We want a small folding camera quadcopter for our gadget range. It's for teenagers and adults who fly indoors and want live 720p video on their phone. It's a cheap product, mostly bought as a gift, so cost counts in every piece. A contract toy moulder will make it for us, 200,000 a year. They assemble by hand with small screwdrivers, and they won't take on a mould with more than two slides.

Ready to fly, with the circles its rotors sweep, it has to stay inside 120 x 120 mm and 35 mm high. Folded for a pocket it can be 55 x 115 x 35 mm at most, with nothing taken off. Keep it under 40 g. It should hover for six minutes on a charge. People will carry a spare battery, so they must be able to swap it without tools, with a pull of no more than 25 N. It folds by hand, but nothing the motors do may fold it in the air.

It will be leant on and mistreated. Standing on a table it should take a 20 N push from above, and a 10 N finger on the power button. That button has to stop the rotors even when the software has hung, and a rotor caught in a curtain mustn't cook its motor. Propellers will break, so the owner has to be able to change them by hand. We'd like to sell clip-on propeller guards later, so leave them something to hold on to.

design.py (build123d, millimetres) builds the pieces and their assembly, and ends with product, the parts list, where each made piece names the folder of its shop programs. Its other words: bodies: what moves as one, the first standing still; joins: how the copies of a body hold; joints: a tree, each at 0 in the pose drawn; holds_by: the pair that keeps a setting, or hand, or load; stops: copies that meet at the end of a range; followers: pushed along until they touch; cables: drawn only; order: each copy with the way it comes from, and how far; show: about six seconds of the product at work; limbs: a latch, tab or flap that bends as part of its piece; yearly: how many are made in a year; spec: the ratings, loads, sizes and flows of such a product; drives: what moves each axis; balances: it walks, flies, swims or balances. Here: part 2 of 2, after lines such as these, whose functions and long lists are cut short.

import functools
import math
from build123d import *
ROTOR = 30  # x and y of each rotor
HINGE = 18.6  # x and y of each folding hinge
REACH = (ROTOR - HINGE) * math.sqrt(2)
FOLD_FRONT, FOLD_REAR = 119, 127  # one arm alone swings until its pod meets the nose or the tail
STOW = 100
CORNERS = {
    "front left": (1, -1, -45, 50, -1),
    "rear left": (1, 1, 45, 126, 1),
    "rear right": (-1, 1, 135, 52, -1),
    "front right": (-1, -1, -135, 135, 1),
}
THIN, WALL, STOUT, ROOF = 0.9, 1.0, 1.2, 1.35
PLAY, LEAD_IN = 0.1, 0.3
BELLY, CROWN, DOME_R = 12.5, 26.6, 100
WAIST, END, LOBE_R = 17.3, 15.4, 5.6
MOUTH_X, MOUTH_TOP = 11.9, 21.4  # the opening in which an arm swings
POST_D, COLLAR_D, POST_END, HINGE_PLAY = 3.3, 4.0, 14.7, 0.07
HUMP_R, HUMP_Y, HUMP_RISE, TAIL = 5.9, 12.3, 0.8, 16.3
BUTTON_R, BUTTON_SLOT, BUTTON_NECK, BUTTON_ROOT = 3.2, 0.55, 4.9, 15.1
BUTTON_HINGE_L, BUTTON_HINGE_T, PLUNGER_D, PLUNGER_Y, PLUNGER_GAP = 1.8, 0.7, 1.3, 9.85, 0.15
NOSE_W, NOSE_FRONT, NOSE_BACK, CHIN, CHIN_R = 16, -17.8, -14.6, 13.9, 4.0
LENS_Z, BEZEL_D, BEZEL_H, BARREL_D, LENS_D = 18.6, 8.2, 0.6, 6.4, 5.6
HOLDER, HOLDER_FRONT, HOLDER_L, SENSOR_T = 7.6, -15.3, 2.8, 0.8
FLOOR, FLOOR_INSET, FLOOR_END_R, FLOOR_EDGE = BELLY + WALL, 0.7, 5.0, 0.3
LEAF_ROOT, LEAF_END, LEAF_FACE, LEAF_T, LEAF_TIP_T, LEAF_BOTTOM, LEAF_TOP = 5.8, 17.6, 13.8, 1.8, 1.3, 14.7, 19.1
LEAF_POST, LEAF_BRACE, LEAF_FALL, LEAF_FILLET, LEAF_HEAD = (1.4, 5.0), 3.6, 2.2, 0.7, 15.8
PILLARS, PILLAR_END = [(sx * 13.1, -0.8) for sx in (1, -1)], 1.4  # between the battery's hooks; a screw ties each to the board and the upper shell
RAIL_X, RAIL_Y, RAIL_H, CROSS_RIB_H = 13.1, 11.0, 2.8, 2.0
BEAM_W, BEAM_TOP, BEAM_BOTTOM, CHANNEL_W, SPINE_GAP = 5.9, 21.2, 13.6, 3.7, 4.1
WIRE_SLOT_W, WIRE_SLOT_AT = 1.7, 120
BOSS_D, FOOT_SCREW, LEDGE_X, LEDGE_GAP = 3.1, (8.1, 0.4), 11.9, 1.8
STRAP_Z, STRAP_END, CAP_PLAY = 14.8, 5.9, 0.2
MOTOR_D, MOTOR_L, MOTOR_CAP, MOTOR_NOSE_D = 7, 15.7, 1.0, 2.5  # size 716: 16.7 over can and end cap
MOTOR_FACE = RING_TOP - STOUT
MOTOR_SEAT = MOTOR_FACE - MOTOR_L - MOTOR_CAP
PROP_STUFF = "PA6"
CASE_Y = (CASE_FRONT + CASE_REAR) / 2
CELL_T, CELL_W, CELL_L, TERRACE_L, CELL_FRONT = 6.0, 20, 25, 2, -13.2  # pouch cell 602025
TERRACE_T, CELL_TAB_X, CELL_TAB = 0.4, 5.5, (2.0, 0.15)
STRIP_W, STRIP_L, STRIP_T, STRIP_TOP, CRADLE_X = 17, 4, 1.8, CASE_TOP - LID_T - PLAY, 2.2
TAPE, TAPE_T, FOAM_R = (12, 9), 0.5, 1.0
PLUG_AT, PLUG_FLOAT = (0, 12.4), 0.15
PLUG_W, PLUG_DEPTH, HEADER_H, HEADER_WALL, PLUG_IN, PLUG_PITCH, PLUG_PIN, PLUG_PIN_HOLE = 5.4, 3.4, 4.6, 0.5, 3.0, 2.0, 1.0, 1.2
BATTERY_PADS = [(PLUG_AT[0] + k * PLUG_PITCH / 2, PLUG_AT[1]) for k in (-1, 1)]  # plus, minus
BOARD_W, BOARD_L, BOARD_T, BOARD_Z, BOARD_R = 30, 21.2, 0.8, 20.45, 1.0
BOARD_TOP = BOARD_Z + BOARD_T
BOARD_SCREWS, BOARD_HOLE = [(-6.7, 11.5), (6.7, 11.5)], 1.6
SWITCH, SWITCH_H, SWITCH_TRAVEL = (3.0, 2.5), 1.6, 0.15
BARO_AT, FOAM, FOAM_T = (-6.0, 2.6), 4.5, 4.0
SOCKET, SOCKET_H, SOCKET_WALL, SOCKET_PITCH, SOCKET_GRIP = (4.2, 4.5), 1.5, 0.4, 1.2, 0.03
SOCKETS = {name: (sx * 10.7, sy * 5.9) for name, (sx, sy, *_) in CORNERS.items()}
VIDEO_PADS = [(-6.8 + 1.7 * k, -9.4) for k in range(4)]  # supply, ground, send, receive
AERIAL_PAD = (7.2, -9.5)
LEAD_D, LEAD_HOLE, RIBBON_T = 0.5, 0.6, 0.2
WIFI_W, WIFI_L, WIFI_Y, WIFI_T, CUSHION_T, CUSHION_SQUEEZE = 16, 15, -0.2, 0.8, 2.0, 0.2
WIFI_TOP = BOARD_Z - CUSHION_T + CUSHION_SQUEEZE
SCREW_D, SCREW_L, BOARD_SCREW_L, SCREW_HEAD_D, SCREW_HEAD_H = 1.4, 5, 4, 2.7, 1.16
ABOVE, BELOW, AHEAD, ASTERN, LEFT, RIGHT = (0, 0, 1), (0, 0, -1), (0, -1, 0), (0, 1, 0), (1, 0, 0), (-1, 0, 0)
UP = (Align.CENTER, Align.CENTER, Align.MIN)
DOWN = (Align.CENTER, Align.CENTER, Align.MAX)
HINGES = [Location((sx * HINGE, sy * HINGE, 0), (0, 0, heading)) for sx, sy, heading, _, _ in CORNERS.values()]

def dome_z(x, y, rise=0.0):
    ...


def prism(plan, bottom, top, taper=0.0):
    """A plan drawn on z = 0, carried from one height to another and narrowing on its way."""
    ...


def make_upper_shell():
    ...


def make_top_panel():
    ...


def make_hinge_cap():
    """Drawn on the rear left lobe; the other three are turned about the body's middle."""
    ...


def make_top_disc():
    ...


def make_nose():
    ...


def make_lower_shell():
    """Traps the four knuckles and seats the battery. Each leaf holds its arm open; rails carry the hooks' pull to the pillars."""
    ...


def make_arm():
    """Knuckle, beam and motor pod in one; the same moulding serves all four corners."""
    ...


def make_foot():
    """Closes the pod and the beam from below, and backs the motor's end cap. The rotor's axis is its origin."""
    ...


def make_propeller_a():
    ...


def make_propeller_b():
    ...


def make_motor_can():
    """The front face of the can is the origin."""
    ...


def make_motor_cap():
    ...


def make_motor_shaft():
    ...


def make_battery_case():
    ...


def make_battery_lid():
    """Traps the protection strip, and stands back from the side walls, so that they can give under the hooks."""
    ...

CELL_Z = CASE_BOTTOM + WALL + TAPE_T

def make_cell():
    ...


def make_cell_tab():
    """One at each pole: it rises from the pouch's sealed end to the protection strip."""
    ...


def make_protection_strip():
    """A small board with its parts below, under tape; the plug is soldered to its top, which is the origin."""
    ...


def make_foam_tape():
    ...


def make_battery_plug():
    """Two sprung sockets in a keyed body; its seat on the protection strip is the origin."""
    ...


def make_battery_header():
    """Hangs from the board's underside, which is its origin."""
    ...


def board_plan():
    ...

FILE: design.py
def make_flight_board():
    with BuildPart() as board:
        with BuildSketch():
            add(board_plan())
            with Locations(*BOARD_SCREWS, *PILLARS):
                Circle(BOARD_HOLE / 2, mode=Mode.SUBTRACT)
            with Locations(*BATTERY_PADS):
                Circle(PLUG_PIN_HOLE / 2, mode=Mode.SUBTRACT)
            with Locations(*VIDEO_PADS, AERIAL_PAD):
                Circle(LEAD_HOLE / 2, mode=Mode.SUBTRACT)
        extrude(amount=BOARD_T)
    return board.part


def make_power_switch():
    with BuildPart() as switch:
        Box(*SWITCH, SWITCH_H - 0.4, align=UP)
        with Locations((0, 0, SWITCH_H - 0.4)):
            Hole(0.78, 0.4 + SWITCH_TRAVEL)
    return switch.part


def make_switch_key():
    with BuildPart() as key:
        with Locations((0, 0, SWITCH_H)):
            Cylinder(0.75, 0.8, align=DOWN)
    return key.part


def make_sensor_foam():
    """Open-cell; the roof presses it over the pressure sensor, against draught and light."""
    with BuildPart() as foam:
        with BuildSketch():
            RectangleRounded(FOAM, FOAM, FOAM_R)
        extrude(amount=FOAM_T)
    return foam.part


def motor_plug_plan(tight=0.0):
    """Its two front corners are cut off, so that it goes in one way only; the leads leave toward +y."""
    with BuildSketch() as plan:
        Rectangle(SOCKET[0] - 2 * SOCKET_WALL + tight, SOCKET[1] - 2 * SOCKET_WALL)
        chamfer(plan.vertices().group_by(Axis.Y)[0], 0.6)
    return plan.sketch


def make_motor_socket():
    """A shallow tray on the board's underside, which is its origin."""
    with BuildPart() as socket:
        Box(*SOCKET, SOCKET_H, align=DOWN)
        add(prism(motor_plug_plan(), -SOCKET_WALL, -SOCKET_H), mode=Mode.SUBTRACT)
        with Locations((0, 0, -SOCKET_WALL - 0.2)):  # notch for the leads
            Box(SOCKET_PITCH + LEAD_D + 0.2, SOCKET[1], SOCKET_H, align=(Align.CENTER, Align.MIN, Align.MAX), mode=Mode.SUBTRACT)
    return socket.part


def make_motor_plug():
    with BuildPart() as plug:
        add(prism(motor_plug_plan(SOCKET_GRIP), -SOCKET_WALL, -SOCKET_H - 0.05))
        chamfer(plug.faces().sort_by(Axis.Z)[-1].edges(), 0.15)
    return plug.part


def make_module_cushion():
    """Soft gap filler of 3 W/m K, tacky on both faces: it leads the video module's heat into the flight board's copper."""
    with BuildPart() as cushion:
        with BuildSketch():
            RectangleRounded(*TAPE, FOAM_R)
        extrude(amount=CUSHION_T)
    return cushion.part


def make_wifi_module():
    """Its bare back is the origin; the chips face down, into the air that enters by the floor's vents."""
    with BuildPart() as module:
        Box(WIFI_W, WIFI_L, WIFI_T, align=DOWN)
        with Locations((0, 0, -WIFI_T)):
            with Locations((-2.5, 1.5)):  # video and radio chip
                Box(7, 7, 0.9, align=DOWN)
            with Locations((4.8, 1.0)):  # flash memory
                Box(4, 3, 0.8, align=DOWN)
            with Locations((0, 1.6 - WIFI_L / 2)):  # socket for the camera's ribbon
                Box(9, 3, 1.0, align=DOWN)
    return module.part


def make_camera():
    """Lens barrel, holder and sensor board; the barrel's front is the origin, and it looks along +z."""
    barrel = HOLDER_FRONT - NOSE_FRONT + 0.3
    with BuildPart() as camera:
        Cylinder(BARREL_D / 2, barrel, align=DOWN)
        with Locations((0, 0, -barrel)):
            Box(HOLDER, HOLDER, HOLDER_L + SENSOR_T, align=DOWN)
        CounterBoreHole(LENS_D / 2 - 0.4, LENS_D / 2, 0.4, 0.6)
        Hole(1.3, 1.0)
        Hole(0.6, 1.5)
    return camera.part


def make_lens():
    with BuildPart() as lens:
        with BuildSketch(Plane.XZ):
            with BuildLine():
                rim = Polyline((0, 0.3), (0, -0.4), (LENS_D / 2 - 0.02, -0.4), (LENS_D / 2 - 0.02, -0.15))
                TangentArc(rim @ 0, rim @ 1, tangent=(1, 0))
            make_face()
        revolve(axis=Axis.Z)
    return lens.part


def tapping_screw(length):
    with BuildPart() as screw:
        with BuildSketch(Plane.XZ):
            Polygon((0, -length), (0.15, -length), (SCREW_D / 2, 1.12 - length), (SCREW_D / 2, 0), (SCREW_HEAD_D / 2, 0), (SCREW_HEAD_D / 2, 0.67), (0.95, SCREW_HEAD_H), (0, SCREW_HEAD_H), align=None)
        revolve(axis=Axis.Z)
        with Locations((0, 0, SCREW_HEAD_H)), PolarLocations(0, 2, 0, 180):
            Box(1.4, 0.35, 0.6, align=DOWN, mode=Mode.SUBTRACT)
    return screw.part


def make_screw():
    return tapping_screw(SCREW_L)


def make_board_screw():
    return tapping_screw(BOARD_SCREW_L)


def on_rotor(name, z=0.0, blades=False):
    sx, sy, heading, parked, _ = CORNERS[name]
    return Location((sx * ROTOR, sy * ROTOR, z), (0, 0, parked if blades else heading))


def at_socket(name):
    return Location((*SOCKETS[name], BOARD_Z), (0, 0, 0 if CORNERS[name][1] > 0 else 180))


def from_below(x, y, z):
    return Location((x, y, z), (180, 0, 0))


def wire(d, finish, *stations):
    return {"d": d, "finish": finish, "through": [[body, [round(c, 2) for c in at], [round(c, 3) for c in Vector(way).normalized()]] for body, at, way in stations]}


def motor_leads(name):
    """From the end cap round the foot's hollow, up its spine, along the beam, out through the knuckle's top, over the leaf and down to the plug under the board."""
    sx, sy, heading, _, sense = CORNERS[name]
    arm, turn = f"{name} arm", Rotation(0, 0, heading)
    place = Location((sx * HINGE, sy * HINGE, 0)) * turn
    side = sx * sy  # the side of the arm on which it folds
    spine, lane, bend = REACH - MOTOR_D / 2 - 0.4, 0.38 - CHANNEL_W / 2, 2.2

    def station(body, at, way):
        return body, (place * Pos(at)).position, (turn * Pos(way)).position

    def round_post(body, r, angle, z, climb):
        return station(body, Vector(r, 0, z).rotate(Axis.Z, side * angle), Vector(0, side, climb).rotate(Axis.Z, side * angle))

    colours = ("red plastic", "blue plastic") if sense < 0 else ("white plastic", "black plastic")
    leads = []
    x, y = SOCKETS[name]
    for k, colour in zip((-side, side), colours):  # red or white is plus, and goes to the socket's pin 1: the outer pole on one diagonal, the inner on the other
        pair, r = 0.28 * k, 2.55 + 0.15 * k
        pole, height = x + sx * k * SOCKET_PITCH / 2, BOARD_Z - (SOCKET_H + SOCKET_WALL) / 2
        leads.append(wire(
            LEAD_D, colour,
            station(arm, (spine + 2 * bend, pair, MOTOR_SEAT), BELOW),
            station(arm, (spine + bend, pair, MOTOR_SEAT - bend), (-1, 0, 0)),
            station(arm, (spine, pair, MOTOR_SEAT), ABOVE),
            station(arm, (spine, pair, STRAP_Z + WALL - 0.2), ABOVE),
            station(arm, (LEDGE_X - 0.7, pair - 0.3, 17.8 + pair), (-1, -0.3, 0.8)),
            station(arm, (FOOT_SCREW[0] + 0.6, lane, 18.6 + pair), (-1, 0, 0)),
            station(arm, (FOOT_SCREW[0] - 0.9, lane, 18.6 + pair), (-1, 0, 0)),
            station(arm, (3.4, side * (0.3 + pair) - 0.3, 18.6 + pair), (-1, 0.4 * side + 0.2, 0)),
            round_post(arm, r, 62, 18.9, 0.2),
            round_post(arm, r, WIRE_SLOT_AT, BEAM_TOP - WALL / 2, 1.6),
            station("body", (-4.4, side * (0.5 - pair), MOUTH_TOP + 0.6), (-1, -0.3 * side, 0)),
            ("body", (pole + sx * 0.9, sy * (BOARD_L / 2 + 1.6), BOARD_Z), (-0.7 * sx, -sy, -0.7)),
            ("body", (pole, y + sy * (SOCKET[1] / 2 + 0.8), height), (0, -sy, 0)),
            ("body", (pole, y + sy * (SOCKET[1] / 2 - SOCKET_WALL), height), (0, -sy, 0))))
    return leads


CAMERA_AT = Location((0, NOSE_FRONT - 0.3, LENS_Z), (90, 0, 0))


def body_wire(d, finish, *stations):
    return wire(d, finish, *[("body", at, way) for at, way in stations])


def body_leads():
    """The video module's four wires, the camera's ribbon with its slack, and two quarter-wave aerials."""
    front, low = WIFI_Y - WIFI_L / 2, WIFI_TOP - WIFI_T - LEAD_D / 2
    video = [body_wire(LEAD_D, colour, ((x, y, BOARD_Z), BELOW), ((x, front, WIFI_TOP + LEAD_D / 2), ASTERN), ((x, front + 1.5, WIFI_TOP + LEAD_D / 2), ASTERN))
             for colour, (x, y) in zip(("red pvc", "black pvc", "yellow pvc", "white pvc"), VIDEO_PADS)]
    back = HOLDER_FRONT + HOLDER_L + SENSOR_T
    ribbon = body_wire(RIBBON_T, "#b8741a plastic", ((0, back, LENS_Z + 0.5), ASTERN), ((0, back + 1.1, LENS_Z - 1.4), BELOW), ((0, (back + front) / 2, FLOOR + CROSS_RIB_H + 0.3), ASTERN),
                       ((0, front - 1.0, FLOOR + CROSS_RIB_H + 1.1), (0, 0.2, 1)), ((0, front + 0.1, WIFI_TOP - WIFI_T - 0.5), ASTERN))
    deck, tail = FLOOR + RAIL_H + 0.6, LEAF_FACE - LEAF_POST[1] + STOUT
    radio = body_wire(LEAD_D, "grey pvc", ((*AERIAL_PAD, BOARD_Z), BELOW), ((AERIAL_PAD[0] + 1.8, AERIAL_PAD[1], deck + 0.6), (1, 0, -0.5)), ((10.8, -7.0, deck), ASTERN),
                      ((9.9, -0.8, deck), ASTERN), ((10.2, 6.0, deck), ASTERN), ((12.6, tail - 0.4, deck), LEFT), ((15.0, tail - 2.8, deck), AHEAD), ((15.0, 4.0, deck), AHEAD))
    wifi = body_wire(LEAD_D, "grey pvc", ((-5.0, 6.8, low), RIGHT), ((-9.0, 7.0, deck + 0.2), RIGHT), ((-10.8, 4.6, deck), AHEAD), ((-9.9, -0.8, deck), AHEAD),
                     ((-10.2, -6.0, deck), AHEAD), ((-12.6, 0.4 - tail, deck), RIGHT),
                     ((-15.0, 2.8 - tail, deck), ASTERN), ((-15.0, -4.0, deck), ASTERN))
    return [*video, ribbon, radio, wifi]


if __name__ == "__main__":
    arm, foot, cap, screw, board_screw = make_arm(), make_foot(), make_hinge_cap(), make_screw(), make_board_screw()
    can, motor_cap, shaft, socket, plug = make_motor_can(), make_motor_cap(), make_motor_shaft(), make_motor_socket(), make_motor_plug()
    assembly = Compound(children=[
        Location() * make_upper_shell(),  # Upper shell-1
        Location() * make_lower_shell(),  # Lower shell-1
        Location() * make_top_panel(),  # Top panel-1
        Location() * make_top_disc(),  # Top disc-1
        Location() * make_nose(),  # Nose-1
        *[Rotation(0, 0, heading - 45) * cap for _, _, heading, _, _ in CORNERS.values()],  # Hinge cap
        *[place * arm for place in HINGES],  # Arm
        *[on_rotor(name) * foot for name in CORNERS],  # Foot
        *[on_rotor(name, MOTOR_FACE) * can for name in CORNERS],  # Motor can
        *[on_rotor(name, MOTOR_FACE) * motor_cap for name in CORNERS],  # Motor cap
        *[on_rotor(name, MOTOR_FACE) * shaft for name in CORNERS],  # Motor shaft
        *[on_rotor(name, blades=True) * make_propeller_a() for name in ("front left", "rear right")],  # Propeller A
        *[on_rotor(name, blades=True) * make_propeller_b() for name in ("rear left", "front right")],  # Propeller B
        Location() * make_battery_case(),  # Battery case-1
        Location() * make_battery_lid(),  # Battery lid-1
        Location((0, CELL_FRONT, CELL_Z)) * make_cell(),  # Cell-1
        *[Location((sx * CELL_TAB_X, CELL_FRONT + CELL_L, CELL_Z + TERRACE_T)) * make_cell_tab() for sx in (1, -1)],  # Cell tab
        Location((*PLUG_AT, STRIP_TOP)) * make_protection_strip(),  # Protection strip-1
        Location((*PLUG_AT, STRIP_TOP)) * make_battery_plug(),  # Battery plug-1
        Location((*PLUG_AT, BOARD_Z)) * make_battery_header(),  # Battery header-1
        Location((0, 0, BOARD_Z)) * make_flight_board(),  # Flight board-1
        Location((0, PLUNGER_Y, BOARD_TOP)) * make_power_switch(),  # Power switch-1
        Location((0, PLUNGER_Y, BOARD_TOP)) * make_switch_key(),  # Switch key-1
        Location((*BARO_AT, BOARD_TOP)) * make_sensor_foam(),  # Sensor foam-1
        *[at_socket(name) * socket for name in CORNERS],  # Motor socket
        *[at_socket(name) * plug for name in CORNERS],  # Motor plug
        Location((0, WIFI_Y, BOARD_Z - CUSHION_T)) * make_module_cushion(),  # Module cushion-1
        Location((0, WIFI_Y, WIFI_TOP)) * make_wifi_module(),  # Video module-1
        Location((0, CASE_Y, CELL_Z - TAPE_T)) * make_foam_tape(),  # Foam tape-1
        CAMERA_AT * make_camera(),  # Camera-1
        CAMERA_AT * make_lens(),  # Lens-1
        *[place * from_below(0, 0, POST_END - THIN) * screw for place in HINGES],  # Screw
        *[place * from_below(*FOOT_SCREW, STRAP_Z) * screw for place in HINGES],  # Screw
        *[from_below(x, y, BOARD_Z - PILLAR_END) * screw for x, y in PILLARS],  # Screw
        *[from_below(x, y, BOARD_Z) * board_screw for x, y in BOARD_SCREWS],  # Board screw
    ])

GRAPHITE, BLACK, GREY, ASH, SLATE = "#3e3e40 plastic", "#1e1e20 plastic", "#808082 plastic", "#68686a plastic", "#48484a plastic"
MOTOR = "coreless motor 7 x 16, shaft 0.8, 3.7 V, 46000 rpm, 1 A"
CELL = "lithium polymer pouch cell 602025, 3.7 V, 250 mAh, 30C and 60C for 10 s, with 15 A protection board and thermistor"
CAMERA = "camera module 720p, 3.3 V, with lens and ribbon"
TACT = "tactile switch B3U-1000P, 3 x 2.5 x 1.6, surface mount, 1.5 N, travel 0.15"
NUMBER = {name: k for k, name in enumerate(CORNERS, 1)}
PROPELLER = {"front left": "Propeller A-1", "rear left": "Propeller B-1", "rear right": "Propeller A-2", "front right": "Propeller B-2"}
PRESS = 3.3  # degrees by which the key tips to close its gap and click the switch


def each(piece, count=4):
    return [f"{piece}-{k}" for k in range(1, count + 1)]


def detent(name):
    """The leaf of the lower shell that bends inward as the knuckle's groove leaves its tooth."""
    sx, sy = CORNERS[name][:2]
    root = LEAF_ROOT + LEAF_FILLET
    xs, ys = sorted((sx * root, sx * HINGE)), sorted((sy * (LEAF_FACE - LEAF_T - 0.3), sy * END))
    return {"name": f"{name} detent", "of": "Lower shell-1", "box": [[xs[0], ys[0], FLOOR + WALL / 2], [xs[1], ys[1], BOARD_Z]],
            "at": [sx * root, sy * (LEAF_FACE - LEAF_T / 2), LEAF_BOTTOM], "axis": [0, 0, -sx * sy], "range": [0, 4.4]}


def fold(angle):
    """All arms folded by an angle, the blades turning to lie fore and aft."""
    move = {}
    for name, (sx, sy, _, parked, _) in CORNERS.items():
        move[f"{name} fold"] = angle
        move[f"{name} rotor"] = (90 - parked - sx * sy * STOW) * angle / STOW * CORNERS[name][4]
    return move


def spin(turns):
    return {f"{name} rotor": 360 * turns for name in CORNERS}


product = {
    "name": "Folding mini camera quadcopter",
    "yearly": 200000,
    "pieces": {
        "Upper shell": {"folder": "upper_shell", "material": "ABS", "finish": GRAPHITE},
        "Lower shell": {"folder": "lower_shell", "material": "ABS", "finish": BLACK},
        "Top panel": {"folder": "top_panel", "material": "ABS", "finish": GREY},
        "Top disc": {"folder": "top_disc", "material": "ABS", "finish": ASH},
        "Hinge cap": {"folder": "hinge_cap", "material": "ABS", "finish": GREY},
        "Nose": {"folder": "nose", "material": "ABS", "finish": GRAPHITE},
        "Arm": {"folder": "arm", "material": "ABS", "finish": BLACK},
        "Foot": {"folder": "foot", "material": "ABS", "finish": BLACK},
        "Propeller A": {"folder": "propeller_a", "material": PROP_STUFF, "finish": SLATE},
        "Propeller B": {"folder": "propeller_b", "material": PROP_STUFF, "finish": SLATE},
        "Battery case": {"folder": "battery_case", "material": "ABS", "finish": BLACK},
        "Battery lid": {"folder": "battery_lid", "material": "ABS", "finish": BLACK},
        "Flight board": {"folder": "flight_board", "material": "FR4", "finish": "green"},
        "Sensor foam": {"folder": "sensor_foam", "material": "foam", "finish": "black foam"},
        "Module cushion": {"folder": "module_cushion", "material": "silicone", "finish": "grey rubber"},
        "Foam tape": {"folder": "foam_tape", "material": "foam", "finish": "white foam"},
        "Motor can": {"bought": MOTOR, "material": "steel, nickel plated", "finish": "chrome", "grams": 2.5},
        "Motor cap": {"bought": MOTOR, "material": "PA6", "finish": "black plastic", "grams": 0.1},
        "Motor shaft": {"bought": MOTOR, "material": "stainless steel", "finish": "steel", "grams": 0.08},
        "Cell": {"bought": CELL, "material": "foil pouch, lithium polymer", "finish": "silver foil", "grams": 6.0},
        "Cell tab": {"bought": CELL, "material": "nickel", "finish": "steel", "grams": 0.01},
        "Protection strip": {"bought": CELL, "material": "circuit board under polyimide tape", "finish": "yellow tape", "grams": 0.4},
        "Battery plug": {"bought": "battery connector plug, two sockets for 1.0 mm pins at 2.0 pitch, keyed, 9 A, 15 A for 10 s", "material": "brass, gold plated, in PA6", "finish": "white plastic", "grams": 0.2},
        "Battery header": {"bought": "battery connector header, two solid 1.0 mm pins at 2.0 pitch, keyed, 9 A, 15 A for 10 s", "material": "brass, gold plated, in PA6", "finish": "white plastic", "grams": 0.2},
        "Power switch": {"bought": TACT, "material": "PA6", "finish": "steel", "grams": 0.02},
        "Switch key": {"bought": TACT, "material": "PA6", "finish": "black plastic", "grams": 0.002},
        "Motor socket": {"bought": "motor connector socket, two poles at 1.2 pitch, keyed, surface mount, 3 A", "material": "brass, gold plated, in PA6", "finish": "black plastic", "grams": 0.03},
        "Motor plug": {"bought": "motor connector plug, two poles at 1.2 pitch, keyed, 3 A contacts, crimped on 30 AWG FEP leads 0.5 across", "material": "brass, gold plated, in PA6", "finish": "white plastic", "grams": 0.02},
        "Video module": {"bought": "Wi-Fi video module 2.4 GHz, 720p, 3.7 V, 0.25 A", "material": "FR4", "finish": "#1f5a36 plastic", "grams": 0.9},
        "Camera": {"bought": CAMERA, "material": "PC", "finish": "black plastic", "grams": 0.4},
        "Lens": {"bought": CAMERA, "material": "acrylic", "finish": "clear", "grams": 0.02},
        "Screw": {"bought": "TAPPING 1.4x5"},
        "Board screw": {"bought": "TAPPING 1.4x4"},
    },
    "bodies": {
        "body": ["Upper shell-1"],
        **{f"{name} arm": [f"Arm-{k}", f"Foot-{k}", f"Motor can-{k}", f"Motor cap-{k}", f"Screw-{k + 4}"] for name, k in NUMBER.items()},
        **{f"{name} propeller": [f"Motor shaft-{k}", PROPELLER[name]] for name, k in NUMBER.items()},
        "switch key": ["Switch key-1"],
    },
    "joins": [
        *[[trim, "Upper shell-1", "glue"] for trim in ["Top panel-1", "Top disc-1", "Nose-1", *each("Hinge cap")]],
        ["Camera-1", "Nose-1", "glue"],
        ["Lens-1", "Camera-1", "glue"],  # it comes screwed into the module, focused and locked with glue
        ["Power switch-1", "Flight board-1", "solder"],
        *[[part, "Flight board-1", "solder"] for part in ["Battery header-1", *each("Motor socket")]],
        *[[f"Motor plug-{k}", f"Motor socket-{k}", "press"] for k in NUMBER.values()],
        *[[part, "Flight board-1", "glue"] for part in ["Sensor foam-1", "Module cushion-1"]],
        ["Video module-1", "Module cushion-1", "glue"],  # the pad's tack holds it until the lower shell's four rests carry it
        ["Foam tape-1", "Battery case-1", "glue"],
        ["Cell-1", "Foam tape-1", "glue"],
        *[[tab, "Protection strip-1", "solder"] for tab in each("Cell tab", 2)],
        ["Battery plug-1", "Protection strip-1", "solder"],  # the strip lies under the lid, which takes the plug's pull
        ["Battery lid-1", "Battery case-1", "glue"],
        ["Battery case-1", "Lower shell-1", "snap"],  # ramped hooks: it pulls off for charging at about 20 N, and weighs under 0.1
        *[[f"Motor can-{k}", f"Arm-{k}", "press"] for k in NUMBER.values()],  # on the four ribs, between the top ring and the foot
        *[[PROPELLER[name], f"Motor shaft-{k}", "press"] for name, k in NUMBER.items()],  # pulled off by hand when a blade breaks
    ],
    "joints": [
        *[{"name": f"{name} fold", "type": "hinge", "on": "body", "moves": f"{name} arm", "at": [sx * HINGE, sy * HINGE, BEAM_TOP], "axis": [0, 0, sx * sy],
           "range": [0, FOLD_REAR if sy > 0 else FOLD_FRONT], "holds_by": ["Lower shell-1", f"Arm-{NUMBER[name]}"]} for name, (sx, sy, *_) in CORNERS.items()],
        *[{"name": f"{name} rotor", "type": "hinge", "on": f"{name} arm", "moves": f"{name} propeller", "at": [sx * ROTOR, sy * ROTOR, MOTOR_FACE], "axis": [0, 0, sense]}
          for name, (sx, sy, _, _, sense) in CORNERS.items()],
        {"name": "switch", "type": "slide", "on": "body", "moves": "switch key", "at": [0, PLUNGER_Y, BOARD_TOP + SWITCH_H], "axis": BELOW, "range": [0, SWITCH_TRAVEL]},
    ],
    "stops": [
        *[{"joint": f"{name} fold", "at": 0, "between": [f"Arm-{k}", "Upper shell-1"]} for name, k in NUMBER.items()],
        *[{"joint": f"{name} fold", "at": FOLD_FRONT, "between": [f"Arm-{k}", "Nose-1"]} for name, k in NUMBER.items() if "front" in name],
        *[{"joint": f"{name} fold", "at": FOLD_REAR, "between": [f"Arm-{k}", "Upper shell-1"]} for name, k in NUMBER.items() if "rear" in name],
    ],
    "limbs": [
        *[detent(name) for name in CORNERS],
        {"name": "power button", "of": "Upper shell-1", "box": [[-BUTTON_R - PLAY, HUMP_Y - BUTTON_R - PLAY, BOARD_TOP + SWITCH_H], [BUTTON_R + PLAY, BUTTON_ROOT - PLAY, CROWN + 2]],
         "at": [0, BUTTON_ROOT - PLAY, dome_z(0, BUTTON_ROOT, HUMP_RISE - BUTTON_HINGE_T / 2)], "axis": [1, 0, 0], "range": [0, PRESS]},
    ],
    "followers": [
        *[{"joint": f"{name} detent", "between": [f"{name} detent", f"Arm-{k}"], "toward": -1} for name, k in NUMBER.items()],
        {"joint": "switch", "between": ["Switch key-1", "power button"], "toward": -1},
    ],
    # Each motor gives 0.7 mN m at 1 A and 1.9 mN m stalled, and runs free at 46,000 rpm, which is 276,000 degrees a second.
    "drives": [{"joint": f"{name} rotor", "by": [f"Motor can-{k}", f"Motor shaft-{k}"], "rated": 0.0007, "peak": 0.0019, "speed": 276000, "brake": False} for name, k in NUMBER.items()],
    "balances": True,
    # Rails
    #   VBAT  3.7 V from the cell's tabs through its protection strip and the keyed plug J1 to the board's planes; 2.1 A in hover, 4.3 A at full throttle,
    #         and 11.5 A for the moment that four motors start or stall. Cell, strip and plug each bear 15 A for 10 s.
    #   VSW   VBAT behind the high-side switch Q5, which the on/off latch U6 drives; 0.3 A.
    #   +3V0  from VSW through the regulator U5; 40 mA for microcontroller, gate drive, gyro, pressure sensor, radio and lamps.
    # Loads and inputs
    #   Motors, front left, rear left, rear right, front right: VBAT, low-side MOSFETs Q1 to Q4 (5.7 A) with flyback diodes, keyed 3 A sockets J2 to J5;
    #     1 A at full throttle, 2.8 A stalled. Each has two stranded 30 AWG leads in thin FEP, 0.5 across, through foot, beam and knuckle, and its own shunt, R14 to R17:
    #     the microcontroller stops all four when one draws a mean of over 1.4 A for 0.2 s.
    #     Pin 1 of every socket is VBAT, and takes the red lead of a clockwise motor or the white lead of an anticlockwise one.
    #   Video module: VSW, ground and a serial pair on four wires from J6. Camera: 3.3 V and data over its ribbon from the video module.
    #   Gyro and pressure sensor: I2C, on the board. Radio: SPI, on the board, with its wire aerial at J7.
    #   Power button: switch SW1 toggles U6, with no firmware in the way. Off, it drops VSW and the gate drive, and the pull-downs cut all four motors.
    #   Lamps: two green ones look ahead through the front arms' openings, two red ones through the tail's windows and the slot round the key.
    #   There are no brakes, encoders or fans. The cell's thermistor is read by its protection strip.
    "cables": [*[lead for name in CORNERS for lead in motor_leads(name)], *body_leads()],

    "order": [
        {"put": ["Upper shell-1"]},
        {"put": ["Nose-1"], "from": AHEAD, "travel": 20},
        {"put": ["Top panel-1", "Top disc-1", *each("Hinge cap")], "from": ABOVE, "travel": 10},
        {"put": ["Camera-1", "Lens-1"], "path": [[0, 7, 0], [0, 0, -15]]},
        {"group": "flight board", "steps": [
            {"put": ["Flight board-1"]},
            {"put": ["Power switch-1", "Switch key-1"], "from": ABOVE, "travel": 5},
            {"put": ["Sensor foam-1"], "from": ABOVE, "travel": 5},
            {"put": ["Battery header-1", *each("Motor socket")], "from": BELOW, "travel": 5},
            {"put": ["Module cushion-1"], "from": BELOW, "travel": 8},
            {"put": ["Video module-1"], "from": BELOW, "travel": 8},  # its four wires are soldered to the board here
        ]},
        {"put": ["@flight board"], "from": BELOW, "travel": 15},
        {"put": each("Board screw", 2), "from": BELOW, "travel": 15},  # then the camera's ribbon is plugged in
        *[step for name, k in NUMBER.items() for step in (
            {"group": f"{name} arm", "steps": [
                {"put": [f"Arm-{k}"]},
                {"put": [f"Motor can-{k}", f"Motor cap-{k}", f"Motor shaft-{k}"], "from": BELOW, "travel": 26},
                {"put": [f"Foot-{k}"], "from": BELOW, "travel": 12},
                {"put": [f"Screw-{k + 4}"], "from": BELOW, "travel": 18},
            ]},
            {"put": [f"@{name} arm"], "from": BELOW, "travel": 20},
        )],
        {"put": each("Motor plug"), "from": BELOW, "travel": 10},  # each has passed through its arm's eye before the arm went on
        {"put": ["Lower shell-1"], "from": BELOW, "travel": 22},
        {"put": [*each("Screw"), "Screw-9", "Screw-10"], "from": BELOW, "travel": 15},
        {"put": list(PROPELLER.values()), "from": ABOVE, "travel": 8},
        {"group": "battery", "steps": [
            {"put": ["Battery case-1"]},
            {"put": ["Foam tape-1"], "from": ABOVE, "travel": 14},
            {"group": "cell", "steps": [
                {"put": ["Cell-1", *each("Cell tab", 2), "Protection strip-1"]},
                {"put": ["Battery plug-1"], "from": ABOVE, "travel": 6},
            ]},
            {"put": ["@cell"], "from": ABOVE, "travel": 14},
            {"put": ["Battery lid-1"], "from": ABOVE, "travel": 10},
        ]},
        {"put": ["@battery"], "from": BELOW, "travel": 20},
    ],
    "show": [
        {"move": fold(STOW), "seconds": 1.5},
        {"move": fold(0), "seconds": 1.5},
        {"move": {"power button": PRESS}, "seconds": 0.3},
        {"move": {"power button": 0}, "seconds": 0.2},
        {"move": spin(8), "seconds": 3, "steady": True},
    ],
    # Hovering takes 8 W, which the cell gives for six minutes. The loads are a hand that presses it onto its feet, a finger on the button, and the pull that takes the battery off.
    "spec": {"grams": 33, "size": [95, 95, 30], "volts": 3.7, "watts": 8, "run_hours": 0.1,
             "loads": [*[{"on": foot, "newtons": 5, "way": ABOVE} for foot in each("Foot")],
                       {"on": "Upper shell-1", "newtons": 10, "way": BELOW, "at": [0, PLUNGER_Y, dome_z(0, PLUNGER_Y, HUMP_RISE)]},
                       {"on": "Battery case-1", "newtons": 25, "way": BELOW}]},
}
